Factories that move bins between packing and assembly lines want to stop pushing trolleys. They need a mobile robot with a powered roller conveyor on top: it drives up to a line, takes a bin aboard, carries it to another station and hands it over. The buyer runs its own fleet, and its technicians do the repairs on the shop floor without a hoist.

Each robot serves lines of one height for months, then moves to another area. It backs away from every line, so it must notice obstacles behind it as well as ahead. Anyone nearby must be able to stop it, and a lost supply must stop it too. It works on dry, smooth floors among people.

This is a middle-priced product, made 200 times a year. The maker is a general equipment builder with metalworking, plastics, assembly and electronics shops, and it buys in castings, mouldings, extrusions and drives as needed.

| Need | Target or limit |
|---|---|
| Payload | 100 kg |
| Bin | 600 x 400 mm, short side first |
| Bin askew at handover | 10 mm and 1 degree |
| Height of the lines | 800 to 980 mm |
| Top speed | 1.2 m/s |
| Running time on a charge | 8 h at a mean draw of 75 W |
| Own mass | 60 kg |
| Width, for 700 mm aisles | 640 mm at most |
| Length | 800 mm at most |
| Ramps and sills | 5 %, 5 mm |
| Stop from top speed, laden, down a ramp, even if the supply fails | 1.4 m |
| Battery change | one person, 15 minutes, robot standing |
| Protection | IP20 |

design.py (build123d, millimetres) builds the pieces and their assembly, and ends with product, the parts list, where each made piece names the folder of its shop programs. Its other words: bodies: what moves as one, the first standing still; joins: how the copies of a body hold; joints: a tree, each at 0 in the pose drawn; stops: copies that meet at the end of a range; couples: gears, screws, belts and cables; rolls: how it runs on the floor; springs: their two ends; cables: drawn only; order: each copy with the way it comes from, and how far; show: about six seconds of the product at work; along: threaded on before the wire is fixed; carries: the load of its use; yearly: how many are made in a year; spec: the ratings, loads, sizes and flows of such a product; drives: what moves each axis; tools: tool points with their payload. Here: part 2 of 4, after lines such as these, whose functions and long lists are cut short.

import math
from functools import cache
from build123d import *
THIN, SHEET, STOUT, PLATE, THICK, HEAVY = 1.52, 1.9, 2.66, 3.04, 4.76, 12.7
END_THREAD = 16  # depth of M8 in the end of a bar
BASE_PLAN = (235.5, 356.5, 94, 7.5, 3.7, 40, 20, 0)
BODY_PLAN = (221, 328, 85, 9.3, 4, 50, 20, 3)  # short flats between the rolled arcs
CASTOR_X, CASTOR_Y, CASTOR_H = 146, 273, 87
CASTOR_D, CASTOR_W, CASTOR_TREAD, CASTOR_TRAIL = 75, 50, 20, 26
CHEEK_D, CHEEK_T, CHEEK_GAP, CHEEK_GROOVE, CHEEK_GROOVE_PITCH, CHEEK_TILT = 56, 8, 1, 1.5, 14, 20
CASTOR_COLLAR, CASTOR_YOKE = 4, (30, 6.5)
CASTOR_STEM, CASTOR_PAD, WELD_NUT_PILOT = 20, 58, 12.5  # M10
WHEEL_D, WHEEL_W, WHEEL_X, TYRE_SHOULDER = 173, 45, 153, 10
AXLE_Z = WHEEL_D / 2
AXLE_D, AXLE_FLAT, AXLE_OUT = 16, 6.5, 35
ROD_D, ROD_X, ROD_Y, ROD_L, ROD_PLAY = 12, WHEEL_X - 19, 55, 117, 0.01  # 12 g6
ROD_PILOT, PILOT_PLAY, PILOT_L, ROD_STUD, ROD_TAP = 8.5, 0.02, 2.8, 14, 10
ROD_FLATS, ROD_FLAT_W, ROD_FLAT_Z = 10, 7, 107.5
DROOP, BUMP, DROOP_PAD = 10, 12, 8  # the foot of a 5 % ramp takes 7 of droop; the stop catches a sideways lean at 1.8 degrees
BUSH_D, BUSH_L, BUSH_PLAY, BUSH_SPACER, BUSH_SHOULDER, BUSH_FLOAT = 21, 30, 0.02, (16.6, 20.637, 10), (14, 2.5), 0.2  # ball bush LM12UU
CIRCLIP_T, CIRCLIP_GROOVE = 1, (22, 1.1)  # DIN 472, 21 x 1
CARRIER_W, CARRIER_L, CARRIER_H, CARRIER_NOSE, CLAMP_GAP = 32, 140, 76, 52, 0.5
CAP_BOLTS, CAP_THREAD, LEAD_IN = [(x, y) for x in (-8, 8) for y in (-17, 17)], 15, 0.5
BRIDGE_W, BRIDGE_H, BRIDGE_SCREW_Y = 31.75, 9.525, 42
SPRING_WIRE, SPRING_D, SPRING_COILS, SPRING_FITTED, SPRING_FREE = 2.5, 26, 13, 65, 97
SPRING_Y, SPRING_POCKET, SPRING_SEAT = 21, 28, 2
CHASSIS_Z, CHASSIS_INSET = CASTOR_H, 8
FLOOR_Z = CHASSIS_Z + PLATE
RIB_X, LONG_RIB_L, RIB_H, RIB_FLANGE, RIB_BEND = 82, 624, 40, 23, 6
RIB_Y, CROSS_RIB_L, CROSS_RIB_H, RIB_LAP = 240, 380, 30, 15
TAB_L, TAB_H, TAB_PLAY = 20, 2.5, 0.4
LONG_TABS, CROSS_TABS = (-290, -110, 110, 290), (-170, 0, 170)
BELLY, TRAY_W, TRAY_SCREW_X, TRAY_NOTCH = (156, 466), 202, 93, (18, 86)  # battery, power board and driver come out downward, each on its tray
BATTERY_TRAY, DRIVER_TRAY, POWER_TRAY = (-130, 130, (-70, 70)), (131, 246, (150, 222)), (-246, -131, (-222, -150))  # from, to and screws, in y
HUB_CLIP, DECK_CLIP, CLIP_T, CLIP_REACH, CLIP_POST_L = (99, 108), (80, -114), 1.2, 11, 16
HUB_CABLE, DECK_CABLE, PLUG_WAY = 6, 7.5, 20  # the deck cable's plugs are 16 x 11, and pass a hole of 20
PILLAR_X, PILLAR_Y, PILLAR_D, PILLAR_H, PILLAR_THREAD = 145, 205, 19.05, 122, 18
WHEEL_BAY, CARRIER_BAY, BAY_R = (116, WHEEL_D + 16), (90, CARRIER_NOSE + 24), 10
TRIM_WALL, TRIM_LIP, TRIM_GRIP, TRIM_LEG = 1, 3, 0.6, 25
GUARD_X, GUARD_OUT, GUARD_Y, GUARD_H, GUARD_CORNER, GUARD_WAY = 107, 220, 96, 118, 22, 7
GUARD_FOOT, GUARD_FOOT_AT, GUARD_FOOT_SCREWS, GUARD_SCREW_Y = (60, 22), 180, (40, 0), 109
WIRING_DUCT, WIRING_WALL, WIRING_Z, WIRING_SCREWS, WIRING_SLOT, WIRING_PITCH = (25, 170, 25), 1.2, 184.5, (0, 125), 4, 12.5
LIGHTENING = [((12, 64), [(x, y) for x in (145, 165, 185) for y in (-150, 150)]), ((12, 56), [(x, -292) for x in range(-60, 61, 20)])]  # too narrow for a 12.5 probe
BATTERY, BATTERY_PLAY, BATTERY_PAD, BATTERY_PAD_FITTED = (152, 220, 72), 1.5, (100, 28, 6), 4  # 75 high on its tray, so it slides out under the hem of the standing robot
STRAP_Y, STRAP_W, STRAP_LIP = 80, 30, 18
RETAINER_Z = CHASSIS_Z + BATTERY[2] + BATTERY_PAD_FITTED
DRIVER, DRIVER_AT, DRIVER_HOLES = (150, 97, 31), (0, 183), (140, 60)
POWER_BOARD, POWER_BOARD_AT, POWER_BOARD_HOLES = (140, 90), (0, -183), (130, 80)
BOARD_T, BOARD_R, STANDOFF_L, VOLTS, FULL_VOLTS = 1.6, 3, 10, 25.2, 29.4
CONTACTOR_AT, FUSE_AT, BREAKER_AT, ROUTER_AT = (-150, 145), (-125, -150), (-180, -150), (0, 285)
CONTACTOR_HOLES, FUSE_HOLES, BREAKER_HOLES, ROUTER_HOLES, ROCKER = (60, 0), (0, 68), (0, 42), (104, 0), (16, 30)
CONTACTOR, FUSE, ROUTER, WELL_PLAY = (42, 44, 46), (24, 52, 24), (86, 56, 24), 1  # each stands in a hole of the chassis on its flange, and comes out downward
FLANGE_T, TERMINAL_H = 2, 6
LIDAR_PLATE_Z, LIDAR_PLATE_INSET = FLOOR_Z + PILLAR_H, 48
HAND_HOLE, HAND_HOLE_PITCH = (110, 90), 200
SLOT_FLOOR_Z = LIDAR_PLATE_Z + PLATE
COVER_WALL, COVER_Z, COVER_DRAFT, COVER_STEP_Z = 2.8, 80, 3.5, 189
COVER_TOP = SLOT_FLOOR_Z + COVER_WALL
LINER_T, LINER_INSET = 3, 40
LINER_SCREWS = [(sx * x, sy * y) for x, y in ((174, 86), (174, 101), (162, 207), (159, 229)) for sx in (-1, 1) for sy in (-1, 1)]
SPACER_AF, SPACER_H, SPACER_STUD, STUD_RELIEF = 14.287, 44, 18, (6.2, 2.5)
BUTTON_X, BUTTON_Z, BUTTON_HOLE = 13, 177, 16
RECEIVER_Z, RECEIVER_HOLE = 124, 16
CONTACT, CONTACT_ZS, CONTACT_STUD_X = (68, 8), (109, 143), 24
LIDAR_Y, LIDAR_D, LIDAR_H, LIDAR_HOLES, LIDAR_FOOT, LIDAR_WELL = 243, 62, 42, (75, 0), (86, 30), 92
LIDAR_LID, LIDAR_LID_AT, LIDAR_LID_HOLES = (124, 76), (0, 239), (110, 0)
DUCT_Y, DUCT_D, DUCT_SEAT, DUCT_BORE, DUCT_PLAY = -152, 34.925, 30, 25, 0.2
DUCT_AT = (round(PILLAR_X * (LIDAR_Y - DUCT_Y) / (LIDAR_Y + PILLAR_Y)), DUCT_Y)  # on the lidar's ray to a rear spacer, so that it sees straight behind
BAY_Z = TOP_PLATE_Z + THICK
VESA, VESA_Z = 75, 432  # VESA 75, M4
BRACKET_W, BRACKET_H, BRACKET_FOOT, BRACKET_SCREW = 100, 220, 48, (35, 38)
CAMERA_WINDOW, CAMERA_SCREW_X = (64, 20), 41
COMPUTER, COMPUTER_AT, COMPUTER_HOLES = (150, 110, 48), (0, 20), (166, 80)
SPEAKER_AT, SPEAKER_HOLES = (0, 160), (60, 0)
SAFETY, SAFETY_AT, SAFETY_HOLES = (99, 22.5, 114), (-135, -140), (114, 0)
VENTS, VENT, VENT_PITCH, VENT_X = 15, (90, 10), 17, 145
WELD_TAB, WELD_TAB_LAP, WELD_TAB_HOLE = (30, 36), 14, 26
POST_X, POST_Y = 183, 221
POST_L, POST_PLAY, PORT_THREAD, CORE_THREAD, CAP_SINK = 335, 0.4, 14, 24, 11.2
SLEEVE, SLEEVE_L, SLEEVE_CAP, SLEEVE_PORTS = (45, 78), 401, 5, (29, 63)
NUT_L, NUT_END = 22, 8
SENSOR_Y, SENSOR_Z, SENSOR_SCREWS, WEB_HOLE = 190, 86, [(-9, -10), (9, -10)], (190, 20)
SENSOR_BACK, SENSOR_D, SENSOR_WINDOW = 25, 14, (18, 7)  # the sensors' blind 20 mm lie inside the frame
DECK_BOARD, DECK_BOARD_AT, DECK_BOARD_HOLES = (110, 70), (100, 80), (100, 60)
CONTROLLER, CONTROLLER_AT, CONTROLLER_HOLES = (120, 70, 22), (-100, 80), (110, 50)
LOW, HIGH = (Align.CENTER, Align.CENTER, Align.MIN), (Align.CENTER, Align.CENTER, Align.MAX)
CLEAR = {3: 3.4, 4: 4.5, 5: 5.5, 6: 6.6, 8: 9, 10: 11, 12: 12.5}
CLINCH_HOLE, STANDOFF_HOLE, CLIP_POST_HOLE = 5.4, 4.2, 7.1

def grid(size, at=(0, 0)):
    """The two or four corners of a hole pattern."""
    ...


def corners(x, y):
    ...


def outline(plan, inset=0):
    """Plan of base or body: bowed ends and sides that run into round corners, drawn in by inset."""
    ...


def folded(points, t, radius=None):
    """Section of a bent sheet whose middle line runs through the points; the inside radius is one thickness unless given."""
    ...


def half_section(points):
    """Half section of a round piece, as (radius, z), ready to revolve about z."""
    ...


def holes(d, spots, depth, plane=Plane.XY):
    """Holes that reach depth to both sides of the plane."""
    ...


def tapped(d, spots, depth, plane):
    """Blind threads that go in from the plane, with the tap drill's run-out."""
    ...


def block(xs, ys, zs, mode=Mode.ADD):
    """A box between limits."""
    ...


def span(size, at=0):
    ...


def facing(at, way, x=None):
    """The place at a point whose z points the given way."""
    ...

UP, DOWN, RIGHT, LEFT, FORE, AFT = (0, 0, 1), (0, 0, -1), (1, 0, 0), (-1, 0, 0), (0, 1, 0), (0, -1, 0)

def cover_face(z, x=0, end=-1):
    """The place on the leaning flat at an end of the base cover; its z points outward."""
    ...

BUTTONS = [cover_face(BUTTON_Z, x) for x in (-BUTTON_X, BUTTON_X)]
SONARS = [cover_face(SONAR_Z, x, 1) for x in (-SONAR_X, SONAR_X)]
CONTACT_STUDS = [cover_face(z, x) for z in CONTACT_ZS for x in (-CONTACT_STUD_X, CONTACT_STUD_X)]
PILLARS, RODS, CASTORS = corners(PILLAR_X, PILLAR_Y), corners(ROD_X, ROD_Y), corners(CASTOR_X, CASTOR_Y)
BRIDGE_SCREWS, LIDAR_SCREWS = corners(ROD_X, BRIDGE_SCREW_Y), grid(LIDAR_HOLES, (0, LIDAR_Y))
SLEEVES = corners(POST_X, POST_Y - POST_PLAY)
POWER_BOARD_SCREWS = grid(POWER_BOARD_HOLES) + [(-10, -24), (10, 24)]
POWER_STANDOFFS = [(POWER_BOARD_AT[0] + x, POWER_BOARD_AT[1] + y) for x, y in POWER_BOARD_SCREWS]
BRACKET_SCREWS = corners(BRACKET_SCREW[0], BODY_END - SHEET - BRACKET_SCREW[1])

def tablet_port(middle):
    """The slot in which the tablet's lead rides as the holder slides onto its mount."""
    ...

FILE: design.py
@cache
def make_stop_contacts():
    with BuildPart() as contacts:
        block(span(29), span(29), (-19, -13))
        for x in (-5, 5):  # two normally closed blocks
            block(span(9.7, x), span(30), (-47, -19))
    return contacts.part


@cache
def make_stop_bezel():
    with BuildPart() as bezel:
        revolve(half_section([(0, 10), (14, 10), (14, 24), (13, 25), (9.1, 25), (9.1, 12), (0, 12)]), Axis.Z)
    return bezel.part


@cache
def make_stop_head():
    with BuildPart() as head:
        with BuildSketch(Plane.XZ):
            with BuildLine():
                Polyline((0, 37), (0, 17), (9, 17), (9, 30), (14.5, 30), (14.5, 24.5), (18, 24.5), (19, 27))
                ThreePointArc((19, 27), (17.6, 31.6), (13.5, 34.6))
                RadiusArc((13.5, 34.6), (0, 37), -40)
            make_face()
        revolve(axis=Axis.Z)
    return head.part


@cache
def make_ring_nut(d, outer, height):
    with BuildPart() as nut:
        Cylinder(outer / 2, height, align=LOW)
        with PolarLocations(outer / 2, 6):
            Cylinder(1.2, height, align=LOW, mode=Mode.SUBTRACT)
        holes(d, [(0, 0)], height)
    return nut.part


# ---------------------------------------------------------------- Castors: the collar seats at z = 0, the wheels trail toward +x

CASTOR_AXLE = (CASTOR_TRAIL, 0, CASTOR_D / 2 - CASTOR_H)
CASTOR_GAP = CASTOR_W - 2 * CASTOR_TREAD


@cache
def make_castor_stem():
    with BuildPart() as stem:
        revolve(half_section([(0, CASTOR_STEM), (4, CASTOR_STEM), (5, CASTOR_STEM - 1), (5, -14), (6.5, -14), (6.5, -16), (0, -16)]), Axis.Z)
        with BuildSketch():
            RegularPolygon(9.5, 6, major_radius=False)
        extrude(amount=-CASTOR_COLLAR)
    return stem.part


@cache
def make_castor_body():
    """A web between the wheels, and a fork whose grooved cheeks cover their hubs."""
    axle, inner = facing(CASTOR_AXLE, FORE), CASTOR_W / 2 + CHEEK_GAP
    outer, top, (wide, high) = inner + CHEEK_T, -CASTOR_COLLAR, CASTOR_YOKE
    middle = CASTOR_AXLE[0], CASTOR_AXLE[2]
    with BuildPart() as body:
        with BuildSketch(Plane.XZ) as side:
            with Locations(middle):
                Circle(CHEEK_D / 2)
            Polygon((-wide / 2, top), (-wide / 2, top - high), (0, middle[1] - 8), middle, (middle[0] + 8, middle[1] + CHEEK_D / 2 - 4), (wide / 2, top - high), (wide / 2, top), align=None)
        extrude(amount=outer, both=True)
        fillet(body.edges().group_by(Axis.Y)[0] + body.edges().group_by(Axis.Y)[-1], 3)
        block(span(2 * CASTOR_D), span(2 * inner), (-CASTOR_H, top - high), Mode.SUBTRACT)
        for y in (-outer, outer):
            with BuildSketch(Plane.XZ.offset(y)), Locations(Location(middle, CHEEK_TILT)), GridLocations(0, CHEEK_GROOVE_PITCH, 1, 2):
                SlotOverall(CHEEK_D - 12, CHEEK_GROOVE)
            extrude(amount=0.8, both=True, mode=Mode.SUBTRACT)
        with BuildSketch(Plane.XZ):
            with Locations(middle):
                Circle(CASTOR_D / 2 - 4)
            with Locations((2, -20)):
                Rectangle(24, 30)
        extrude(amount=CASTOR_GAP / 2 - 0.2, both=True)
        with Locations(axle):
            Cylinder(4, 2 * inner)
        revolve(half_section([(0, 0), (5.05, 0), (5.05, -13.9), (6.6, -13.9), (6.6, -16), (0, -16)]), Axis.Z, mode=Mode.SUBTRACT)
    return body.part


@cache
def make_castor_wheel():
    """Along z from the castor's middle plane."""
    inner, outer = CASTOR_GAP / 2, CASTOR_W / 2
    with BuildPart() as wheel:
        with Locations((0, 0, inner)):
            Cylinder(CASTOR_D / 2, CASTOR_TREAD, align=LOW)
        fillet(wheel.edges().filter_by(GeomType.CIRCLE), 4.5)
        revolve(half_section([(28, outer), (28, outer - 3), (30.5, outer - 3), (30.5, outer)]), Axis.Z, mode=Mode.SUBTRACT)
        holes(8.1, [(0, 0)], outer)
    return wheel.part


# ---------------------------------------------------------------- Hub motor: z points outward from the tyre's inner face

HUB_RIM, HUB_BEARINGS, HUB_SCREW_R, HUB_CORE = 74, (1, 30), 70.5, (13, 33)
HUB_DISH, HUB_WEB = 53, (14.5, 18)
BRAKE_R, BRAKE_DISCS, BRAKE_DISC_T, BRAKE_GAP, BRAKE_TORQUE = 34.5, (30.5, 35), 2.5, 0.1, 8  # 250 N of springs on four lined faces


@cache
def make_hub_tyre():
    with BuildPart() as tyre:
        Cylinder(WHEEL_D / 2, WHEEL_W, align=LOW)
        fillet(tyre.edges().filter_by(GeomType.CIRCLE), TYRE_SHOULDER)
        holes(2 * HUB_RIM, [(0, 0)], WHEEL_W)
    return tyre.part


@cache
def make_hub_rotor():
    with BuildPart() as rotor:
        revolve(half_section([(0, WHEEL_W - 1.5), (HUB_DISH - 1.5, WHEEL_W - 1.5), (HUB_DISH, WHEEL_W), (HUB_RIM, WHEEL_W), (HUB_RIM, 4), (67, 4), (67, 41), (22, 41), (22, 30), (17.5, 30), (17.5, 40), (15, 40), (15, 41.5), (0, 41.5)]), Axis.Z)
    return rotor.part


@cache
def make_hub_magnets():
    with BuildPart() as magnets:
        revolve(half_section([(63.5, HUB_CORE[0]), (67, HUB_CORE[0]), (67, HUB_CORE[1]), (63.5, HUB_CORE[1])]), Axis.Z)
        with PolarLocations(63.5, 30):
            Box(5, 1.5, 2 * WHEEL_W, mode=Mode.SUBTRACT)
    return magnets.part


@cache
def make_hub_cover():
    with BuildPart() as cover:
        revolve(half_section([(15, 0), (HUB_RIM, 0), (HUB_RIM, 4), (67, 4), (67, 6), (64, 6), (64, 3), (21, 3), (21, 11), (17.5, 11), (17.5, 1), (15, 1)]), Axis.Z)
        with PolarLocations(HUB_SCREW_R, 6):
            Cylinder(2.7, 1.6, align=HIGH)
    return cover.part


@cache
def make_hub_stator():
    """The hollow axle with its flat, and the 27 teeth of the core."""
    with BuildPart() as stator:
        with BuildSketch(Plane.XY.offset(HUB_CORE[0])):
            Circle(63)
            with PolarLocations(51, 27):
                Trapezoid(9, 18, 81, rotation=90, mode=Mode.SUBTRACT)
            with PolarLocations(61.5, 27):
                Rectangle(4, 2, mode=Mode.SUBTRACT)
            Circle(35, mode=Mode.SUBTRACT)
        extrude(amount=HUB_CORE[1] - HUB_CORE[0])
        revolve(half_section([(4, -AXLE_OUT), (AXLE_D / 2 - 0.5, -AXLE_OUT), (AXLE_D / 2, 0.5 - AXLE_OUT), (AXLE_D / 2, -3), (8.5, -3), (8.5, 11), (11, 11), (11, HUB_WEB[0]), (35, HUB_WEB[0]), (35, HUB_WEB[1]),
                              (11, HUB_WEB[1]), (11, 30), (8.5, 30), (8.5, 40), (0, 40), (0, 19), (4, 19)]), Axis.Z)
        block(span(AXLE_D), (-AXLE_D, -AXLE_FLAT), (-AXLE_OUT, -3), Mode.SUBTRACT)
    return stator.part


@cache
def make_hub_winding():
    with BuildPart() as winding:
        revolve(half_section([(43, 9), (59, 9), (59, 37), (43, 37)]), Axis.Z)
        add(make_hub_stator(), mode=Mode.SUBTRACT)
    return winding.part


@cache
def make_hub_encoder():
    with BuildPart() as board:
        revolve(half_section([(11, HUB_WEB[0] - BOARD_T), (33, HUB_WEB[0] - BOARD_T), (33, HUB_WEB[0]), (11, HUB_WEB[0])]), Axis.Z)
        with PolarLocations(26, 3):
            with Locations((0, 0, HUB_WEB[0] - BOARD_T)):
                Box(5, 5, 1.5, align=HIGH)
    return board.part


@cache
def make_hub_brake():
    low, high = BRAKE_DISCS[0] - 1.5, BRAKE_DISCS[1] + 2 * BRAKE_DISC_T + BRAKE_GAP
    with BuildPart() as brake:
        revolve(half_section([(11, HUB_WEB[1]), (BRAKE_R, HUB_WEB[1]), (BRAKE_R, high), (23, high), (23, low), (11, low)]), Axis.Z)
        for z in BRAKE_DISCS:
            holes(2 * (BRAKE_R - 3), [(0, 0)], BRAKE_DISC_T / 2 + BRAKE_GAP, Plane.XY.offset(z + BRAKE_DISC_T / 2))
    return brake.part


@cache
def make_hub_brake_disc():
    with BuildPart() as disc:
        add(make_ring(44, 2 * BRAKE_R - 7, BRAKE_DISC_T))
    return disc.part


@cache
def make_ring(bore, outer, width):
    """A washer, a bearing's ring or a plain length of tube."""
    with BuildPart() as ring:
        Cylinder(outer / 2, width, align=LOW)
        holes(bore, [(0, 0)], width)
    return ring.part


# ---------------------------------------------------------------- Chassis and suspension

FLOOR_SCREWS = grid(CONTACTOR_HOLES, CONTACTOR_AT) + grid(FUSE_HOLES, FUSE_AT) + grid(ROUTER_HOLES, ROUTER_AT)
CLIP_SCREWS = grid((2 * (HUB_CLIP[0] + CLIP_REACH), 0), (0, HUB_CLIP[1]))
GUARD_SCREWS = [at for y in (-GUARD_SCREW_Y, GUARD_SCREW_Y) for at in grid(GUARD_FOOT_SCREWS, (GUARD_FOOT_AT, y))]
DRIVER_SCREWS, BREAKER_SCREWS = grid(DRIVER_HOLES, DRIVER_AT), grid(BREAKER_HOLES, BREAKER_AT)


def tray_screws(*trays):
    return [(x, y) for tray in trays for x in (-TRAY_SCREW_X, TRAY_SCREW_X) for y in tray[2]]


TRAY_SCREWS = tray_screws(BATTERY_TRAY, DRIVER_TRAY, POWER_TRAY)


@cache
def make_chassis_plate():
    with BuildPart() as plate:
        with BuildSketch():
            add(outline(BASE_PLAN, CHASSIS_INSET))
            RectangleRounded(*BELLY, 6, mode=Mode.SUBTRACT)
            with Locations(BREAKER_AT):
                RectangleRounded(ROCKER[0] + 1, ROCKER[1] + 1, 1, mode=Mode.SUBTRACT)
            for size, at in ((CONTACTOR, CONTACTOR_AT), (FUSE, FUSE_AT), (ROUTER, ROUTER_AT)):
                with Locations(at):
                    RectangleRounded(size[0] + 2 * WELL_PLAY, size[1] + 2 * WELL_PLAY, 3, mode=Mode.SUBTRACT)
            with GridLocations(2 * (WHEEL_X - 4) + WHEEL_BAY[0], 0, 2, 1):
                RectangleRounded(*WHEEL_BAY, BAY_R, mode=Mode.SUBTRACT)
            with GridLocations(2 * ROD_X, 0, 2, 1):  # the carriers reach down here, and their cables turn up beside them
                RectangleRounded(*CARRIER_BAY, BAY_R, mode=Mode.SUBTRACT)
            for size, spots in LIGHTENING:
                with Locations(*spots):
                    RectangleRounded(*size, 5, mode=Mode.SUBTRACT)
            with Locations(*[(s * (RIB_X + PLATE / 2), y) for s in (-1, 1) for y in LONG_TABS]):
                Rectangle(PLATE + TAB_PLAY, TAB_L + TAB_PLAY, mode=Mode.SUBTRACT)
            with Locations(*[(x, s * RIB_Y) for s in (-1, 1) for x in CROSS_TABS]):
                Rectangle(TAB_L + TAB_PLAY, PLATE + TAB_PLAY, mode=Mode.SUBTRACT)
        extrude(amount=PLATE)
        for d, spots in ((CLEAR[10], CASTORS), (CLEAR[8], PILLARS), (ROD_PILOT, RODS), (CLEAR[3], BREAKER_SCREWS), (CLIP_POST_HOLE, CLIP_SCREWS),
                         (CLINCH_HOLE, FLOOR_SCREWS + TRAY_SCREWS + [(side * x, y) for side in (-1, 1) for x, y in GUARD_SCREWS])):
            holes(d, spots, PLATE)
    return plate.part


@cache
def make_edge_trim():
    """Lines the right carrier bay's inner end; the plate's underside is at z = 0, and its lips pinch the plate."""
    length, width = CARRIER_BAY
    with BuildPart() as trim:
        with BuildSketch(Plane.XY.offset(-TRIM_WALL)):
            RectangleRounded(length + 2 * TRIM_LIP, width + 2 * TRIM_LIP, BAY_R + TRIM_LIP)
            RectangleRounded(length - 2 * TRIM_WALL, width - 2 * TRIM_WALL, BAY_R - TRIM_WALL, mode=Mode.SUBTRACT)
            split(bisect_by=Plane.YZ.offset(TRIM_LEG - length / 2), keep=Keep.BOTTOM)
        extrude(amount=PLATE + 2 * TRIM_WALL)
        with BuildSketch(Plane.XY.offset(TRIM_GRIP / 2)):
            Rectangle(2 * length, 2 * width)
            RectangleRounded(length, width, BAY_R, mode=Mode.SUBTRACT)
        extrude(amount=PLATE - TRIM_GRIP, mode=Mode.SUBTRACT)
    return trim.part


@cache
def make_wheel_guard():
    """Walls the right wheel and its strut off from the wiring; it stands on z = 0. Its back carries on from the long rib's flange, under which the hub cable leaves."""
    t, back, end = THIN, GUARD_X + THIN / 2, GUARD_Y + THIN / 2
    with BuildPart() as guard:
        extrude(Pos(0, 0, RIB_H) * folded([(GUARD_OUT, -end), (back, -end), (back, end), (GUARD_OUT, end)], t), GUARD_H - RIB_H, dir=UP)
        for side in (-1, 1):
            block((GUARD_X + GUARD_WAY, GUARD_OUT), span(t, side * end), (3 * t + 2, RIB_H))
            foot = folded([(side * end, RIB_H), (side * end, t / 2), (side * (GUARD_Y + GUARD_FOOT[1]), t / 2)], t)
            extrude(Plane.YZ.offset(GUARD_FOOT_AT) * foot, GUARD_FOOT[0] / 2, both=True)
        chamfer(guard.edges().filter_by(Axis.Y).group_by(Axis.X)[-1].group_by(Axis.Z)[-1], GUARD_CORNER)  # under the cover's shoulder
        fillet(guard.edges().filter_by(Axis.Y).group_by(Axis.X)[-1].group_by(Axis.Z)[0] + guard.edges().filter_by(Axis.Y).filter_by_position(Axis.X, GUARD_X + GUARD_WAY - 1, GUARD_X + GUARD_WAY + 1), 3)
        holes(CLEAR[4], GUARD_SCREWS, t)
        holes(CLINCH_HOLE, grid(WIRING_SCREWS[::-1], (0, WIRING_Z - FLOOR_Z)), t, Plane.YZ.offset(back))
    return guard.part


def symmetric(side):
    """A section from its right half."""
    with BuildSketch(Plane.XZ) as sketch:
        Polygon(*side, *[(-x, z) for x, z in side[::-1]], align=None)
    return sketch.sketch


@cache
def make_wiring_duct():
    """Lies along y and opens toward +z; its fingers end in a bead for the lid."""
    half, length, rim, t = WIRING_DUCT[0] / 2, WIRING_DUCT[1], WIRING_DUCT[2] - 1, WIRING_WALL
    side = [(half, 0), (half, rim - 6), (half - 1.6, rim - 5), (half - 1.6, rim - 2.4), (half - 1.05, rim - 2.4), (half - 1.05, rim - 1.5), (half - 1.6, rim),
            (half - 1.6 - t, rim), (half - 1.6 - t, rim - 5.6), (half - t, rim - 6.6), (half - t, t)]
    with BuildPart() as duct:
        extrude(symmetric(side), length / 2, both=True)
        with Locations((0, 0, 5)), GridLocations(0, WIRING_PITCH, 1, int(length / WIRING_PITCH)):
            Box(2 * half, WIRING_SLOT, rim, align=LOW, mode=Mode.SUBTRACT)
        holes(CLEAR[4], grid(WIRING_SCREWS), t)
    return duct.part


@cache
def make_wiring_duct_lid():
    half, length, top = WIRING_DUCT[0] / 2, WIRING_DUCT[1], WIRING_DUCT[2]
    side = [(half - 1, top - 1), (half - 1, top - 3.45), (half - 1.5, top - 3.45), (half - 1.5, top - 3.9), (half - 0.9, top - 5), (half, top - 5), (half, top)]
    with BuildPart() as lid:
        extrude(symmetric(side), length / 2, both=True)
    return lid.part


@cache
def make_castor_pad():
    """Spreads a castor's knock at a sill into the chassis plate."""
    with BuildPart() as pad:
        add(make_ring(WELD_NUT_PILOT, CASTOR_PAD, THICK))
    return pad.part


def tray(sizes):
    start, end, _ = sizes
    with BuildPart() as plate:
        with BuildSketch(), Locations((0, (start + end) / 2)):
            RectangleRounded(TRAY_W, end - start, 3)
        extrude(amount=PLATE)
        holes(CLEAR[4], tray_screws(sizes), PLATE)
    return plate.part


@cache
def make_battery_tray():
    with BuildPart() as plate:
        add(tray(BATTERY_TRAY))
        with BuildSketch(), GridLocations(TRAY_W, 0, 2, 1):  # the hub motors' cables dip through here
            RectangleRounded(2 * TRAY_NOTCH[0], TRAY_NOTCH[1], 6)
        extrude(amount=PLATE, mode=Mode.SUBTRACT)
    return plate.part


@cache
def make_driver_tray():
    with BuildPart() as plate:
        add(tray(DRIVER_TRAY))
        holes(CLINCH_HOLE, DRIVER_SCREWS, PLATE)
    return plate.part


@cache
def make_power_tray():
    with BuildPart() as plate:
        add(tray(POWER_TRAY))
        holes(STANDOFF_HOLE, POWER_STANDOFFS, PLATE)
    return plate.part


@cache
def make_long_rib():
    t = PLATE
    with BuildPart() as rib:
        extrude(Plane.XZ * folded([(t / 2, 0), (t / 2, RIB_H - t / 2), (RIB_FLANGE, RIB_H - t / 2)], t, RIB_BEND), LONG_RIB_L / 2, both=True)
        for y in LONG_TABS:
            block((0, t), span(TAB_L, y), (-TAB_H, 0))
        for y in (-RIB_Y, RIB_Y):  # halved over the cross ribs
            block((0, t), span(t + TAB_PLAY, y), (0, RIB_LAP + TAB_PLAY), Mode.SUBTRACT)
    return rib.part


@cache
def make_cross_rib():
    with BuildPart() as rib:
        with BuildSketch(Plane.XZ) as blank:
            Trapezoid(CROSS_RIB_L, CROSS_RIB_H, 60, align=(Align.CENTER, Align.MIN))
            fillet(blank.vertices().group_by(Axis.Y)[-1], 8)
            with Locations(*[(x, 0) for x in CROSS_TABS]):
                Rectangle(TAB_L, TAB_H, align=(Align.CENTER, Align.MAX))
            with Locations(*grid((2 * RIB_X + PLATE, 0), (0, RIB_LAP))):
                Rectangle(PLATE + TAB_PLAY, CROSS_RIB_H, align=(Align.CENTER, Align.MIN), mode=Mode.SUBTRACT)
        extrude(amount=PLATE / 2, both=True)
    return rib.part


@cache
def make_pillar():
    with BuildPart() as pillar:
        Cylinder(PILLAR_D / 2, PILLAR_H, align=LOW)
        chamfer(pillar.edges().filter_by(GeomType.CIRCLE), 0.5)
        tapped(8, [(0, 0)], PILLAR_THREAD, facing((0, 0, 0), DOWN))
        tapped(8, [(0, 0)], PILLAR_THREAD, facing((0, 0, PILLAR_H), UP))
    return pillar.part


@cache
def make_slot_spacer():
    neck, relief = STUD_RELIEF[0] / 2, STUD_RELIEF[1]
    with BuildPart() as spacer:
        with BuildSketch():
            RegularPolygon(SPACER_AF / 2, 6, major_radius=False)
        extrude(amount=SPACER_H)
        revolve(half_section([(0, 0), (neck, 0), (neck, -relief), (4, -relief), (4, 1 - SPACER_STUD), (3, -SPACER_STUD), (0, -SPACER_STUD)]), Axis.Z)
        tapped(8, [(0, 0)], END_THREAD, facing((0, 0, SPACER_H), UP))
    return spacer.part


@cache
def make_guide_rod():
    """Ground for the ball bushes. Its pilot stands in a reamed hole of the chassis and its top in the bridge; a spanner holds it by the flats."""
    run, pilot, neck, relief = (ROD_D - ROD_PLAY) / 2, (ROD_PILOT - PILOT_PLAY) / 2, STUD_RELIEF[0] / 2, -PILOT_L - STUD_RELIEF[1]
    with BuildPart() as rod:
        revolve(half_section([(0, -ROD_STUD), (3, -ROD_STUD), (4, 1 - ROD_STUD), (4, relief), (neck, relief), (neck, -PILOT_L), (pilot, -PILOT_L), (pilot, 0),
                              (run, 0), (run, ROD_L - LEAD_IN), (run - LEAD_IN, ROD_L), (0, ROD_L)]), Axis.Z)
        tapped(5, [(0, 0)], ROD_TAP, facing((0, 0, ROD_L), UP))
        for side in (-1, 1):
            block((side * ROD_FLATS / 2, side * ROD_D), span(ROD_D), span(ROD_FLAT_W, ROD_FLAT_Z), Mode.SUBTRACT)
    return rod.part


ARM_Z, BRIDGE_Z = FLOOR_Z + DROOP_PAD + DROOP, LIDAR_PLATE_Z - BRIDGE_H  # undersides of the carrier's arms and of the bridge
SPRING_Z, ROD_SEAT = BRIDGE_Z + SPRING_SEAT - SPRING_FITTED, FLOOR_Z + ROD_L - BRIDGE_Z
CARRIER_LOW, CARRIER_FOOT = ARM_Z - AXLE_Z, CLAMP_GAP - AXLE_FLAT  # from the axle
CARRIER_TOP, BUSH_SEAT, POCKET_FLOOR = CARRIER_LOW + CARRIER_H, CARRIER_LOW + BUSH_SHOULDER[1], SPRING_Z - AXLE_Z
GROOVE_Z = BUSH_SEAT + 2 * BUSH_L + BUSH_SPACER[2] + BUSH_FLOAT
ROD_PAIR, SPRING_PAIR = corners(0, ROD_Y), corners(0, SPRING_Y)


@cache
def make_wheel_carrier():
    """The axle lies along x; the cap presses on its flat. Two ball bushes stand in each bore, 70 over their ends, and the springs in pockets between them."""
    with BuildPart() as carrier:
        with BuildSketch(Plane.YZ) as side:
            with Locations((0, CARRIER_LOW)):
                RectangleRounded(CARRIER_L, CARRIER_H, 2, align=(Align.CENTER, Align.MIN))
            with Locations((0, CARRIER_FOOT)):
                Rectangle(CARRIER_NOSE, CARRIER_LOW - CARRIER_FOOT, align=(Align.CENTER, Align.MIN))
            fillet([v for v in side.vertices() if abs(v.Y - CARRIER_LOW) < 0.01 and abs(v.X) < CARRIER_NOSE], 7)
            with Locations((0, -AXLE_D / 2)):
                SlotCenterToCenter(AXLE_D, AXLE_D + 0.05, rotation=90, mode=Mode.SUBTRACT)
        extrude(amount=CARRIER_W / 2, both=True)
        holes(BUSH_SHOULDER[0], ROD_PAIR, CARRIER_TOP)
        holes(BUSH_D, ROD_PAIR, CARRIER_TOP - BUSH_SEAT, Plane.XY.offset(CARRIER_TOP))
        holes(SPRING_POCKET, SPRING_PAIR, CARRIER_TOP - POCKET_FLOOR, Plane.XY.offset(CARRIER_TOP))
        chamfer(carrier.edges().filter_by(GeomType.CIRCLE).group_by(Axis.Z)[-1], LEAD_IN)
        holes(CIRCLIP_GROOVE[0], ROD_PAIR, CIRCLIP_GROOVE[1] / 2, Plane.XY.offset(GROOVE_Z + CIRCLIP_GROOVE[1] / 2))
        tapped(6, CAP_BOLTS, CAP_THREAD, facing((0, 0, CARRIER_FOOT), DOWN, RIGHT))
    return carrier.part


@cache
def make_axle_cap():
    """It bears on the axle's flat and stands clear of the carrier. Its screws are tightened to 6 N m, crosswise, which spares the hollow axle."""
    with BuildPart() as cap:
        with BuildSketch():
            RectangleRounded(CARRIER_W, CARRIER_NOSE + 2, 4)
        extrude(amount=HEAVY)
        holes(CLEAR[6], CAP_BOLTS, HEAVY)
    return cap.part

@cache
def make_rod_bridge():
    """Sets the pitch of a pair of rods at their tops, and takes the springs' push."""
    with BuildPart() as bridge:
        Box(BRIDGE_W, CARRIER_L, BRIDGE_H, align=LOW)
        holes(ROD_D, ROD_PAIR, ROD_SEAT)
        chamfer(bridge.edges().filter_by(GeomType.CIRCLE).group_by(Axis.Z)[0], LEAD_IN)
        holes(SPRING_POCKET, SPRING_PAIR, SPRING_SEAT)
        holes(5, corners(0, BRIDGE_SCREW_Y), BRIDGE_H)
        with Locations(Plane.XY.offset(BRIDGE_H)), Locations(*ROD_PAIR):
            CounterSinkHole(CLEAR[5] / 2, CAP_SINK / 2, counter_sink_angle=90)
    return bridge.part


@cache
def make_bush():
    """A linear ball bush, with its end seals a little inside the sleeve."""
    with BuildPart() as bush:
        Cylinder((BUSH_D - BUSH_PLAY) / 2, BUSH_L, align=LOW)
        chamfer(bush.edges().filter_by(GeomType.CIRCLE), 0.4)
        for z in (0, BUSH_L):
            holes(17.4, [(0, 0)], 0.6, Plane.XY.offset(z))
        holes(ROD_D + 2 * BUSH_PLAY, [(0, 0)], BUSH_L)
    return bush.part


@cache
def make_bush_spacer():
    with BuildPart() as spacer:
        add(make_ring(*BUSH_SPACER))
    return spacer.part


@cache
def make_circlip():
    outer = CIRCLIP_GROOVE[0] / 2
    with BuildPart() as clip:
        with BuildSketch():
            Circle(outer)
            with Locations((0, -0.5)):
                Circle(outer - 1.9, mode=Mode.SUBTRACT)
            with Locations(*grid((8.4, 0), (0, -7.7))):  # lugs with their plier holes
                Circle(2)
                Circle(1, mode=Mode.SUBTRACT)
            Rectangle(4.8, 2 * outer, align=(Align.CENTER, Align.MAX), mode=Mode.SUBTRACT)
        extrude(amount=CIRCLIP_T)
    return clip.part


BUMP_TUBE, DROOP_WASHER = (13, 28, BRIDGE_Z - ARM_Z - CARRIER_H - BUMP), (12.4, 26, DROOP_PAD)


@cache
def make_spring():
    with BuildPart() as spring:
        add(make_ring(SPRING_D - 2 * SPRING_WIRE, SPRING_D, SPRING_FITTED))
    return spring.part


@cache
def make_bump_tube():
    with BuildPart() as tube:
        add(make_ring(*BUMP_TUBE))
    return tube.part


@cache
def make_droop_washer():
    with BuildPart() as washer:
        add(make_ring(*DROOP_WASHER))
    return washer.part


@cache
def make_battery_retainer():
    """The tray pushes the battery up into it: four legs are welded on the ribs, and a lip hooks over each end."""
    t = SHEET
    side, end = (size / 2 + BATTERY_PLAY + t / 2 for size in BATTERY[:2])
    foot, toe = FLOOR_Z + RIB_H - RETAINER_Z + t / 2, RIB_X + RIB_FLANGE - 3
    with BuildPart() as retainer:
        for y in (-STRAP_Y, STRAP_Y):
            extrude(Plane.XZ.offset(y) * folded([(-toe, foot), (-side, foot), (-side, t / 2), (side, t / 2), (side, foot), (toe, foot)], t), STRAP_W / 2, both=True)
        extrude(Plane.YZ * folded([(-end, -STRAP_LIP), (-end, t / 2), (end, t / 2), (end, -STRAP_LIP)], t), STRAP_W / 2, both=True)
    return retainer.part


@cache
def make_battery_pad():
    with BuildPart() as pad:
        with BuildSketch():
            RectangleRounded(*BATTERY_PAD[:2], 4)
        extrude(amount=BATTERY_PAD[2])
    return pad.part


@cache
def make_lidar_plate():
    with BuildPart() as plate:
        with BuildSketch():
            add(outline(BASE_PLAN, LIDAR_PLATE_INSET))
            with GridLocations(0, HAND_HOLE_PITCH, 1, 2):
                RectangleRounded(*HAND_HOLE, 30, mode=Mode.SUBTRACT)
        extrude(amount=PLATE)
        for d, spots in ((CLEAR[8], PILLARS), (CLEAR[6], BRIDGE_SCREWS), (CLINCH_HOLE, LINER_SCREWS + LIDAR_SCREWS), (16, [(0, LIDAR_Y)]), (DUCT_SEAT + 0.4, [DUCT_AT])):
            holes(d, spots, PLATE)
    return plate.part


@cache
def make_cable_duct():
    """Held between the two plates of the lidar slot, whose edges it lines."""
    seat, bore, low, high = DUCT_SEAT / 2, DUCT_BORE / 2, -PLATE - 1, SPACER_H + THICK + 1
    with BuildPart() as duct:
        revolve(half_section([(bore + 1, low), (seat, low), (seat, 0), (DUCT_D / 2, 0), (DUCT_D / 2, SPACER_H - DUCT_PLAY), (seat, SPACER_H - DUCT_PLAY), (seat, high), (bore + 1, high), (bore, high - 1), (bore, low + 1)]), Axis.Z)
    return duct.part


SLEEVE_SCREWS = [spot for at in SLEEVES for spot in grid(SLEEVE_PORTS, at)]
UNIT_SCREWS = grid(COMPUTER_HOLES, COMPUTER_AT) + grid(SPEAKER_HOLES, SPEAKER_AT) + grid(SAFETY_HOLES, SAFETY_AT)
LIDAR_LID_SCREWS = grid(LIDAR_LID_HOLES, LIDAR_LID_AT)
TOP_SCREWS = BRACKET_SCREWS + UNIT_SCREWS + LIDAR_LID_SCREWS + [(DECK_CLIP[0] + CLIP_REACH, DECK_CLIP[1])]


@cache
def make_top_plate():
    with BuildPart() as plate:
        with BuildSketch():
            add(outline(BODY_PLAN, SHEET))
            with Locations(COMPUTER_AT), GridLocations(2 * VENT_X, VENT_PITCH, 2, VENTS):
                SlotOverall(*VENT, mode=Mode.SUBTRACT)
            with Locations(SPEAKER_AT), GridLocations(0, 12, 1, 3):
                SlotOverall(30, 6, mode=Mode.SUBTRACT)
            with Locations((0, LIDAR_Y)):  # the lidar is unscrewed and lifted out through here
                RectangleRounded(LIDAR_WELL + 4, LIDAR_D + 6, 20, mode=Mode.SUBTRACT)
        extrude(amount=THICK)
        for d, spots in ((CLEAR[8], PILLARS), (CLEAR[5], SLEEVE_SCREWS), (4, TOP_SCREWS), (DUCT_SEAT + 0.4, [DUCT_AT])):
            holes(d, spots, THICK)
    return plate.part


@cache
def make_lidar_lid():
    """Shuts the top plate's opening over the lidar."""
    with BuildPart() as lid:
        with BuildSketch():
            RectangleRounded(*LIDAR_LID, 6)
        extrude(amount=SHEET)
        holes(CLEAR[4], grid(LIDAR_LID_HOLES), SHEET)
    return lid.part


@cache
def make_body_bracket():
    """The wall lies against y = 0; the foot points to +y."""
    t, middle = PLATE, VESA_Z - BAY_Z
    with BuildPart() as bracket:
        extrude(Plane.YZ * folded([(t / 2, BRACKET_H), (t / 2, t / 2), (BRACKET_FOOT, t / 2)], t), BRACKET_W / 2, both=True)
        chamfer(bracket.edges().filter_by(Axis.Y).group_by(Axis.Z)[-1], 4)
        with BuildSketch(Plane.XZ), Locations((0, middle)):
            RectangleRounded(*CAMERA_WINDOW, 4)
        extrude(amount=-t, mode=Mode.SUBTRACT)
        extrude(tablet_port(middle), 5, both=True, mode=Mode.SUBTRACT)
        holes(CLINCH_HOLE, grid((VESA, VESA), (0, middle)), 5, Plane.XZ)
        holes(STANDOFF_HOLE, grid((2 * CAMERA_SCREW_X, 0), (0, middle)), 5, Plane.XZ)
        holes(CLEAR[4], grid((2 * BRACKET_SCREW[0], 0), (0, BRACKET_SCREW[1])), 5)
    return bracket.part


# ---------------------------------------------------------------- Electrics

def bare_board(size, screws):
    with BuildPart() as board:
        with BuildSketch():
            RectangleRounded(*size, BOARD_R)
        extrude(amount=BOARD_T)
        holes(3.2, screws, BOARD_T)
    return board.part


@cache
def make_power_board():
    with BuildPart() as board:
        add(bare_board(POWER_BOARD, POWER_BOARD_SCREWS))
    return board.part


@cache
def make_deck_board():
    with BuildPart() as board:
        add(bare_board(DECK_BOARD, grid(DECK_BOARD_HOLES)))
    return board.part


BATTERY_POLE_Z, BATTERY_POLES, BATTERY_PLUG = 48, (-60, -44, -12, 12, 44, 60), 12


@cache
def make_battery():
    """Poles at the rear: plus, charge plus, the pack's data line, charge minus, and two for minus."""
    with BuildPart() as battery:
        Box(*BATTERY, align=LOW)
        fillet(battery.edges().filter_by(Axis.Z), 6)
        with Locations(Plane.XZ.offset(BATTERY[1] / 2)), Locations(*[(x, BATTERY_POLE_Z) for x in BATTERY_POLES]):
            Cylinder(7, BATTERY_PLUG, align=LOW)
    return battery.part


def flanged_unit(body, flange, pattern, d):
    """A case on a flange with screw holes."""
    with BuildPart() as unit:
        with BuildSketch():
            RectangleRounded(*flange, 3)
        extrude(amount=FLANGE_T)
        with BuildSketch():
            RectangleRounded(*body[:2], 3)
        extrude(amount=body[2])
        holes(CLEAR[d], grid(pattern), FLANGE_T)
    return unit.part


@cache
def make_wheel_driver():
    with BuildPart() as driver:
        add(flanged_unit((DRIVER[0] - 22, *DRIVER[1:]), DRIVER[:2], DRIVER_HOLES, 4))
        with Locations((0, 0, DRIVER[2])):
            with Locations((0, 8)), GridLocations(8, 0, 13, 1):  # cooling ribs
                Box(4, 50, 8, mode=Mode.SUBTRACT)
            with Locations((0, -36)), GridLocations(24, 0, 5, 1):  # keyed sockets: motor, plus, bus, minus, motor
                Box(20, 12, 8, align=LOW)
    return driver.part


@cache
def make_contactor():
    with BuildPart() as contactor:
        add(flanged_unit(CONTACTOR, (72, 30), CONTACTOR_HOLES, 4))
        with Locations((0, 0, CONTACTOR[2])), GridLocations(22, 20, 2, 2):  # main terminals at -y, coil at +y
            Cylinder(4.5, TERMINAL_H, align=LOW)
    return contactor.part


@cache
def make_fuse_holder():
    with BuildPart() as holder:
        add(flanged_unit(FUSE, (20, 80), FUSE_HOLES, 4))
        with Locations((0, 0, FUSE[2])), GridLocations(0, 30, 1, 2):
            Cylinder(4.5, TERMINAL_H, align=LOW)
    return holder.part


@cache
def make_breaker():
    """Its rocker looks down through the chassis, within a finger's reach behind the cover's hem."""
    with BuildPart() as breaker:
        Box(38, 50, 46, align=LOW)
        Box(*ROCKER, PLATE + 3, align=HIGH)
        holes(3, grid(BREAKER_HOLES), 7)
        with Locations((0, 0, 46)), Locations((0, -17), (0, 0), (0, 17)):  # 10 A, 40 A and their common feed
            Cylinder(4.5, 6, align=LOW)
    return breaker.part


@cache
def make_router():
    with BuildPart() as router:
        add(flanged_unit(ROUTER, (116, 40), ROUTER_HOLES, 4))
        with Locations((0, 18, ROUTER[2])), GridLocations(60, 0, 2, 1):  # stub aerials, behind the plastic cover
            Cylinder(4.5, 50, align=LOW)
    return router.part


@cache
def make_safety_relay():
    """A 22.5 mm rail module in its screw-down foot; the delay's dial lies between the plug-in terminals."""
    with BuildPart() as relay:
        add(flanged_unit(SAFETY, (126, 30), SAFETY_HOLES, 4))
        with Locations((0, 0, SAFETY[2])):
            Cylinder(4, 1.5, align=LOW)
            with GridLocations(70, 0, 2, 1):
                Box(20, 20, TERMINAL_H, align=LOW)
    return relay.part


@cache
def make_computer():
    with BuildPart() as computer:
        add(flanged_unit(COMPUTER, (COMPUTER[0] + 30, COMPUTER[1] - 10), COMPUTER_HOLES, 4))
        with Locations((0, 0, COMPUTER[2])), GridLocations(9, 0, 15, 1):
            Box(5, COMPUTER[1], 24, mode=Mode.SUBTRACT)
        with Locations((0, 0, 18)), GridLocations(20, COMPUTER[1], 6, 2):  # sockets
            Box(15, 8, 12)
    return computer.part


@cache
def make_speaker():
    with BuildPart() as speaker:
        add(flanged_unit((46, 46, 22), (72, 30), SPEAKER_HOLES, 4))
        Cone(20, 8, 6, align=LOW, mode=Mode.SUBTRACT)
    return speaker.part


@cache
def make_lidar():
    with BuildPart() as lidar:
        revolve(half_section([(0, -6), (6, -6), (6, 0), (LIDAR_D / 2, 0), (LIDAR_D / 2, 16), (27, 19), (25, LIDAR_H - 2), (23, LIDAR_H), (0, LIDAR_H)]), Axis.Z)
        with BuildSketch():
            SlotOverall(*LIDAR_FOOT)
        extrude(amount=FLANGE_T)
        holes(CLEAR[4], grid(LIDAR_HOLES), FLANGE_T)
    return lidar.part


@cache
def make_depth_camera():
    """Its ears seat at z = 0, and it looks along -z."""
    with BuildPart() as camera:
        add(flanged_unit((70, 26, 20), (92, 14), (2 * CAMERA_SCREW_X, 0), 3))
        with BuildSketch():
            RectangleRounded(CAMERA_WINDOW[0] - 1, CAMERA_WINDOW[1] - 1, 4)
        extrude(amount=-STANDOFF_L)
        with Locations((0, 0, -STANDOFF_L)), GridLocations(22, 0, 3, 1):
            Cylinder(5, 2, mode=Mode.SUBTRACT)
    return camera.part


@cache
def make_roller_controller():
    with BuildPart() as controller:
        add(flanged_unit((CONTROLLER[0] - 20, *CONTROLLER[1:]), CONTROLLER[:2], CONTROLLER_HOLES, 3))
        with Locations((0, -CONTROLLER[1] / 2, 12)), GridLocations(40, 0, 2, 1):  # sockets for the motor and the supply
            Box(20, 10, 10)
    return controller.part


@cache
def make_load_sensor():
    """Its lens is at the origin and looks along -z; it ranges, and ignores the far frame."""
    with BuildPart() as sensor:
        block(span(28), (-16, 6), (0, SENSOR_D))
        Cylinder(3, 1, align=HIGH)
        holes(CLEAR[3], SENSOR_SCREWS, SENSOR_D)
    return sensor.part


@cache
def make_push_button():
    with BuildPart() as button:
        revolve(half_section([(0, 1.2), (5.8, 1.2), (5.8, 0.2), (6.6, 0.2), (6.6, 1.5), (7.6, 1.5), (9, 0), (BUTTON_HOLE / 2, 0), (BUTTON_HOLE / 2, -16), (6.5, -16), (6.5, -24), (0, -24)]), Axis.Z)
    return button.part


@cache
def make_round_sensor():
    """The barrel of the docking receiver and of the ultrasonic sensors."""
    with BuildPart() as sensor:
        revolve(half_section([(0, 0.8), (9, 0.8), (9.5, 0), (RECEIVER_HOLE / 2, 0), (RECEIVER_HOLE / 2, -20), (0, -20)]), Axis.Z)
    return sensor.part


@cache
def make_grommet():
    """For a 20 hole in a panel that stands on z = 0."""
    t = SHEET
    with BuildPart() as grommet:
        revolve(half_section([(7.5, -2), (12.5, -2), (12.5, 0), (10, 0), (10, t), (12.5, t), (12.5, t + 2), (7.5, t + 2)]), Axis.Z)
    return grommet.part


@cache
def make_cable_clip(d):
    """The cable runs along y above the origin, and the screw is at +x."""
    loop = d / 2 + CLIP_T
    with BuildPart() as clip:
        with BuildSketch(Plane.XZ):
            Rectangle(CLIP_REACH + 5, 2 * CLIP_T, align=Align.MIN)
            with Locations((0, loop)):
                Circle(loop)
                Circle(d / 2, mode=Mode.SUBTRACT)
        extrude(amount=5, both=True)
        fillet(clip.edges().filter_by(Axis.Z).group_by(Axis.X)[-1], 4)
        holes(4.4, [(CLIP_REACH, 0)], 5)
    return clip.part


@cache
def make_gland():
    bore, male = DECK_CABLE / 2 + 0.05, PLUG_WAY / 2
    with BuildPart() as gland:
        revolve(half_section([(bore, -9), (male, -9), (male, 5), (11.5, 5), (11.5, 14), (7, 17), (bore, 17)]), Axis.Z)
        add(make_nut(PLUG_WAY, 24, 5))
    return gland.part


@cache
def make_ring_terminal():
    """The wire leaves along +x."""
    with BuildPart() as terminal:
        Cylinder(3.3, 0.8, align=LOW)
        block((0, 6), span(3.2), (0, 0.8))
        with Locations(facing((5.5, 0, 2), RIGHT)):
            Cylinder(2.45, 10.5, align=LOW)
        holes(3.2, [(0, 0)], 1)
    return terminal.part


# ---------------------------------------------------------------- Standard fasteners

BUTTON_HEADS = {3: (5.7, 1.65, 2), 4: (7.6, 2.2, 2.5), 5: (9.5, 2.75, 3), 6: (10.5, 3.3, 4), 8: (14, 4.4, 5)}
CAP_HEADS = {4: (7, 4, 3), 6: (10, 6, 5), 8: (13, 8, 6)}


@cache
def make_screw(standard, d, length):
    shank = [(0, -length), (0.4 * d, -length), (d / 2, 0.1 * d - length)]
    if standard == "ISO10642":
        high, key, head = 0, 0.6 * d, [(d / 2, -0.62 * d), (1.12 * d, 0), (0, 0)]
    elif standard == "ISO7380":
        wide, high, key = BUTTON_HEADS[d]
        head = [(d / 2, 0), (wide / 2, 0), (wide / 2, 0.15 * high), (0.45 * wide, 0.4 * high), (0.34 * wide, 0.75 * high), (0.22 * wide, high), (0, high)]
    else:
        wide, high, key = CAP_HEADS[d]
        head = [(d / 2, 0), (wide / 2, 0), (wide / 2, 0.9 * high), (0.45 * wide, high), (0, high)]
    with BuildPart() as screw:
        revolve(half_section(shank + head), Axis.Z)
        with BuildSketch(Plane.XY.offset(high)):
            RegularPolygon(key / 2, 6, major_radius=False)
        extrude(amount=-0.35 * d, mode=Mode.SUBTRACT)
    return screw.part


@cache
def make_nut(d, flats, height, pilot=0):
    with BuildPart() as nut:
        with BuildSketch():
            RegularPolygon(flats / 2, 6, major_radius=False)
        extrude(amount=height)
        if pilot:
            Cylinder(pilot / 2, 1.1, align=HIGH)
        holes(d, [(0, 0)], height)
    return nut.part


@cache
def make_flange_nut():
    with BuildPart() as nut:
        add(make_nut(8, 13, 8))
        revolve(half_section([(4, 0), (8.95, 0), (8.95, 1.2), (6.4, 2.3), (4, 2.3)]), Axis.Z)
    return nut.part


@cache
def make_clinch_nut():
    with BuildPart() as nut:
        revolve(half_section([(2, -0.9), (CLINCH_HOLE / 2, -0.9), (CLINCH_HOLE / 2, 0), (3.95, 0), (3.95, 2), (2, 2)]), Axis.Z)
    return nut.part


@cache
def make_stud(d, length, flange=0):
    with BuildPart() as stud:
        Cylinder(d / 2, length, align=LOW)
        chamfer(stud.edges().group_by(Axis.Z)[-1], 0.1 * d)
        if flange:
            Cylinder(flange / 2, 1, align=LOW)
    return stud.part


@cache
def make_slot_nut():
    """For slot 8: it bears under the lips at z = 0 and lies along x."""
    side = [(3.9, 1.2), (3.9, 0), (6.75, 0), (6.75, -4), (4.35, -6.4)]
    with BuildPart() as nut:
        with BuildSketch(Plane.YZ.offset(-NUT_END)):
            Polygon(*side[::-1], *[(-x, y) for x, y in side], align=None)
        extrude(amount=NUT_L)
        holes(6, [(0, 0)], 10)
    return nut.part


# ---------------------------------------------------------------- Where each copy stands, and in which order it goes on

places, bodies, joins = {}, {"chassis": []}, []


def put(piece, spots, body="chassis"):
    """Enters copies of a piece on a body, and gives their names."""
    names = []
    for spot in spots if isinstance(spots, list) else [spots]:
        places.setdefault(piece, []).append(spot.location if isinstance(spot, Plane) else spot)
        names.append(f"{piece}-{len(places[piece])}")
    bodies.setdefault(body, []).extend(names)
    return names


def place_of(name):
    piece, _, number = name.rpartition("-")
    return places[piece][int(number) - 1]


def way_of(place, way=UP):
    return [round(v, 4) + 0.0 for v in (place * Pos(*way)).position - place.position]


def point(place, at=(0, 0, 0)):
    place = place.location if isinstance(place, Plane) else place
    return [round(v, 3) + 0.0 for v in (place * Pos(*at)).position]


def level(spots, z, way=UP, base=Pos()):
    """Places on a level of base, each with its z pointing up or down."""
    return [base * facing((x, y, z), way, RIGHT).location for x, y in spots]


def join(names, to, how):
    joins.extend([name, to[0], how] for name in names)
    return names


def step(names, way=UP, travel=150):
    return [{"put": names, "from": list(way), "travel": travel}]


def fit(names, travel=30, way=UP):
    """Each copy comes along its own axis."""
    ways = {}
    for name in names:
        ways.setdefault(tuple(way_of(place_of(name), way)), []).append(name)
    return [s for along, group in ways.items() for s in step(group, along, travel)]


def group(name, steps, way=UP, travel=150):
    return [{"group": name, "steps": steps}, *step(["@" + name], way, travel)]


def first(names):
    return [{"put": names}]


def clinch(spots, to, body="chassis"):
    return fit(join(put("Clinch nut M4", spots, body), to, "press"), 10)


def weld_tabs(spots, to, body="chassis", way=UP):
    """Each tab gets its nut before it is welded in."""
    steps = []
    for at in spots:
        tab = join(put("Weld tab", at, body), to, "weld")
        steps += group(tab[0].lower(), first(tab) + clinch(at * Pos(0, WELD_TAB_HOLE, PLATE), tab, body), way_of(at, way), 20)
    return steps


HALVES = {"right": Rot(0, 0, 0), "left": Rot(0, 0, 180)}
FLIP = Rot(180, 0, 0)
order, joints, stops, springs, couples, wheels = [], [], [], [], [], []


# Chassis: ribs, pads and retainer are stitch welded, the long ribs right through beside the wheels on their inner side, and the whole is coated with its threads masked
chassis = put("Chassis plate", Pos(0, 0, CHASSIS_Z))
order += first(chassis) + clinch(level(TRAY_SCREWS + FLOOR_SCREWS, FLOOR_Z) + [at for half in HALVES.values() for at in level(GUARD_SCREWS, CHASSIS_Z, DOWN, half)], chassis)
order += fit(join(put("Clip standoff", level(CLIP_SCREWS, CHASSIS_Z)), chassis, "press"), way=DOWN)
cross_ribs = join(put("Cross rib", level(corners(0, RIB_Y), FLOOR_Z)), chassis, "weld")
long_ribs = join(put("Long rib", [half * Pos(RIB_X, 0, FLOOR_Z) for half in HALVES.values()]), chassis, "weld")
retainer = put("Battery retainer", Pos(0, 0, RETAINER_Z))
for rib in long_ribs:
    join(cross_ribs + retainer, [rib], "weld")
order += step(cross_ribs) + step(long_ribs) + step(retainer)
for at in level(CASTORS, FLOOR_Z):
    pad = join(put("Castor pad", at), chassis, "weld")
    order += group(pad[0].lower(), first(pad) + fit(join(put("Weld nut M10", at * Pos(0, 0, THICK)), pad, "weld")))
order += step(join(put("Battery pad", level(corners(0, STRAP_Y), RETAINER_Z, DOWN)), retainer, "glue"), DOWN)

# Castors screw in from below
for x, y in CASTORS:
    name = f"{'front' if y > 0 else 'rear'} {'right' if x > 0 else 'left'} castor"
    seat = Pos(x, y, CASTOR_H) * Rot(0, 0, math.copysign(90, y))
    unit = put("Castor stem", seat) + put("Castor body", seat, name)
    joints.append({"name": name, "type": "hinge", "on": "chassis", "moves": name, "at": point(seat), "axis": UP})
    for k, way in enumerate((FORE, AFT), 1):
        wheel = f"{name} wheel {k}"
        unit += put("Castor wheel", seat * facing(CASTOR_AXLE, way, RIGHT).location, wheel)
        joints.append({"name": wheel, "type": "hinge", "on": name, "moves": wheel, "at": point(seat, CASTOR_AXLE), "axis": LEFT})
        wheels.append([wheel, unit[-1]])
    order += step(unit, DOWN, 60)

# Sprung hub wheels: rods, carrier, springs and bridge are built as one strut on the bench, and then stood in the chassis
drives = []
for side, half in HALVES.items():
    carrier, wheel, strut = f"{side} carrier", f"{side} wheel", half * Pos(ROD_X, 0, 0)
    order += step(join(put("Edge trim", strut * Pos(0, 0, CHASSIS_Z)), chassis, "clamp"), way_of(half, RIGHT), 60)
    pads = join(put("Droop washer", level(ROD_PAIR, FLOOR_Z, UP, strut)), chassis, "glue")
    arm = put("Wheel carrier", strut * Pos(0, 0, AXLE_Z), carrier)
    steps, z = first(arm), AXLE_Z + BUSH_SEAT
    for piece, length in (("Bush", BUSH_L), ("Bush spacer", BUSH_SPACER[2]), ("Bush", BUSH_L + BUSH_FLOAT)):
        steps += step(put(piece, level(ROD_PAIR, z, UP, strut), carrier), UP, CARRIER_H)
        z += length
    steps += step(join(put("Circlip", level(ROD_PAIR, z, UP, strut), carrier), arm, "snap"), UP, 10)
    steps += step(put("Guide rod", level(ROD_PAIR, FLOOR_Z, UP, strut)), DOWN, ROD_L)
    tubes = put("Bump tube", level(ROD_PAIR, ARM_Z + CARRIER_H, UP, strut), carrier)  # they lie loose on the carrier, and ride with it
    coils = put("Spring", level(SPRING_PAIR, SPRING_Z, UP, strut))
    bridge = put("Rod bridge", strut * Pos(0, 0, BRIDGE_Z))
    steps += step(tubes) + step(coils) + step(bridge) + fit(put("Countersunk screw M5x12", level(ROD_PAIR, LIDAR_PLATE_Z, UP, strut)))
    order += step(pads) + group(f"{side} strut", steps) + fit(put("Flange nut M8", level(ROD_PAIR, CHASSIS_Z, DOWN, strut)))
    hub = half * facing((WHEEL_X, 0, AXLE_Z), RIGHT, FORE).location
    races = [hub * Pos(0, 0, z) for z in HUB_BEARINGS]
    fixed = [*put("Hub stator", hub, carrier), *put("Hub winding", hub, carrier), *put("Hub encoder", hub, carrier), *put("Hub brake", hub, carrier), *put("Hub inner ring", races, carrier)]
    turning = [*put("Hub rotor", hub, wheel), *put("Hub magnets", hub, wheel), *put("Hub brake disc", [hub * Pos(0, 0, z) for z in BRAKE_DISCS], wheel), *put("Hub cover", hub, wheel), *put("Hub outer ring", races, wheel), *put("Hub tyre", hub, wheel)]
    cap_z = AXLE_Z - AXLE_FLAT - HEAVY
    order += step(fixed + turning, DOWN) + step(put("Axle cap", half * Pos(ROD_X, 0, cap_z), carrier), DOWN, 30)
    order += fit(put("Cap screw M6x25", level([(ROD_X + x, y) for x, y in CAP_BOLTS], cap_z, DOWN, half), carrier))
    joints.append({"name": f"{side} suspension", "type": "slide", "on": "chassis", "moves": carrier, "at": point(half, (ROD_X, 0, ARM_Z)), "axis": UP, "range": [-DROOP, BUMP]})
    joints.append({"name": wheel, "type": "hinge", "on": carrier, "moves": wheel, "at": point(hub), "axis": LEFT})
    stops += [{"joint": f"{side} suspension", "at": -DROOP, "between": [arm[0], pads[0]]}, {"joint": f"{side} suspension", "at": BUMP, "between": [tubes[0], bridge[0]]}]
    springs += [{"copy": coil, "from": [carrier, point(place_of(coil))], "to": ["chassis", point(place_of(coil), (0, 0, SPRING_FITTED))]} for coil in coils]
    wheels.append([wheel, turning[-1]])
    order += step(put("Cable clip", Pos(0, HUB_CLIP[1], CHASSIS_Z + CLIP_POST_L) * half * Pos(HUB_CLIP[0], 0, 0)), way_of(half, RIGHT), 30)
    drives.append({"joint": wheel, "by": [fixed[0], turning[0]], "rated": 6, "peak": 18, "speed": round(math.degrees(1200 / AXLE_Z)), "brake": True})

# Contactor, fuse and router go in from below
WELL_Z = CHASSIS_Z - FLANGE_T
for piece, at in (("Contactor", CONTACTOR_AT), ("Fuse holder", FUSE_AT), ("Router", ROUTER_AT)):
    order += step(put(piece, Pos(*at, WELL_Z)), DOWN, 80)
order += step(put("Breaker", Pos(*BREAKER_AT, FLOOR_Z))) + fit(put("Screw M3x8", level(BREAKER_SCREWS, CHASSIS_Z, DOWN)))
order += fit(put("Screw M4x8", level(FLOOR_SCREWS, WELL_Z, DOWN) + level(CLIP_SCREWS, CHASSIS_Z + CLIP_POST_L + 2 * CLIP_T)))

# A guard goes round each wheel; the harness is laid into the ducts on their backs, and the lids snap on
for side, half in HALVES.items():
    back = half * facing((GUARD_X, 0, WIRING_Z), LEFT, UP).location
    guard, channel = put("Wheel guard", half * Pos(0, 0, FLOOR_Z)), put("Wiring duct", back)
    steps = first(guard) + clinch(level(grid(WIRING_SCREWS), -THIN, DOWN, back), guard) + fit(channel) + fit(put("Screw M4x6", level(grid(WIRING_SCREWS), WIRING_WALL, UP, back)))
    order += group(f"{side} guard", steps) + fit(put("Screw M4x8", level(GUARD_SCREWS, FLOOR_Z + THIN, UP, half))) + fit(join(put("Wiring duct lid", back), channel, "snap"))

# Lidar plate, base cover and slot
order += step(put("Pillar", level(PILLARS, FLOOR_Z))) + fit(put("Screw M8x16", level(PILLARS, CHASSIS_Z, DOWN)))
plate = put("Lidar plate", Pos(0, 0, LIDAR_PLATE_Z))
order += group("lidar plate", first(plate) + clinch(level(LINER_SCREWS + LIDAR_SCREWS, LIDAR_PLATE_Z, DOWN), plate))
order += fit(put("Screw M5x12", level(BRIDGE_SCREWS, SLOT_FLOOR_Z))) + fit(put("Slot spacer", level(PILLARS, SLOT_FLOOR_Z)))
INSIDE = Pos(0, 0, -COVER_WALL) * FLIP
steps = first(put("Base cover", Pos()))
for z in CONTACT_ZS:
    face = cover_face(z).location
    strip = put("Charging strip", face)
    studs = join(put("Stud M3x12", level(corners(CONTACT_STUD_X, 0), THIN, DOWN, face)), strip, "press")
    steps += group(f"charging strip {z}", first(strip) + fit(studs, way=DOWN), way_of(face), 30)
steps += fit(put("Nut M3", [face.location * INSIDE for face in CONTACT_STUDS]))
TERMINALS = [CONTACT_STUDS[k].location * INSIDE * Pos(0, 0, 2.4) * Rot(0, 0, turn) for k, turn in ((2, 180), (1, 0))]  # between two nuts, clear of the plastic
steps += fit(put("Ring terminal", TERMINALS)) + fit(put("Nut M3", [at * Pos(0, 0, 0.8) for at in TERMINALS]))
steps += fit(put("Push button", BUTTONS) + put("Ultrasonic sensor", SONARS) + put("Docking receiver", cover_face(RECEIVER_Z)))
steps += fit(put("Panel nut M16", [face.location * INSIDE for face in (*BUTTONS, *SONARS, cover_face(RECEIVER_Z))]))
order += group("base cover", steps, UP, 200)
order += step(put("Slot liner", Pos(0, 0, COVER_TOP))) + fit(put("Black screw M4x12", level(LINER_SCREWS, COVER_TOP + LINER_T)))
order += step(put("Cable duct", Pos(*DUCT_AT, SLOT_FLOOR_Z)))

# Top plate with its band (TIG welded from below) and the sleeves
POSTS = [Pos(x, y, 0) * Rot(0, 0, 0 if y > 0 else 180) for x, y in corners(POST_X, POST_Y)]
SLEEVE_FEET = [post * Pos(0, -POST_PLAY, BAY_Z) for post in POSTS]
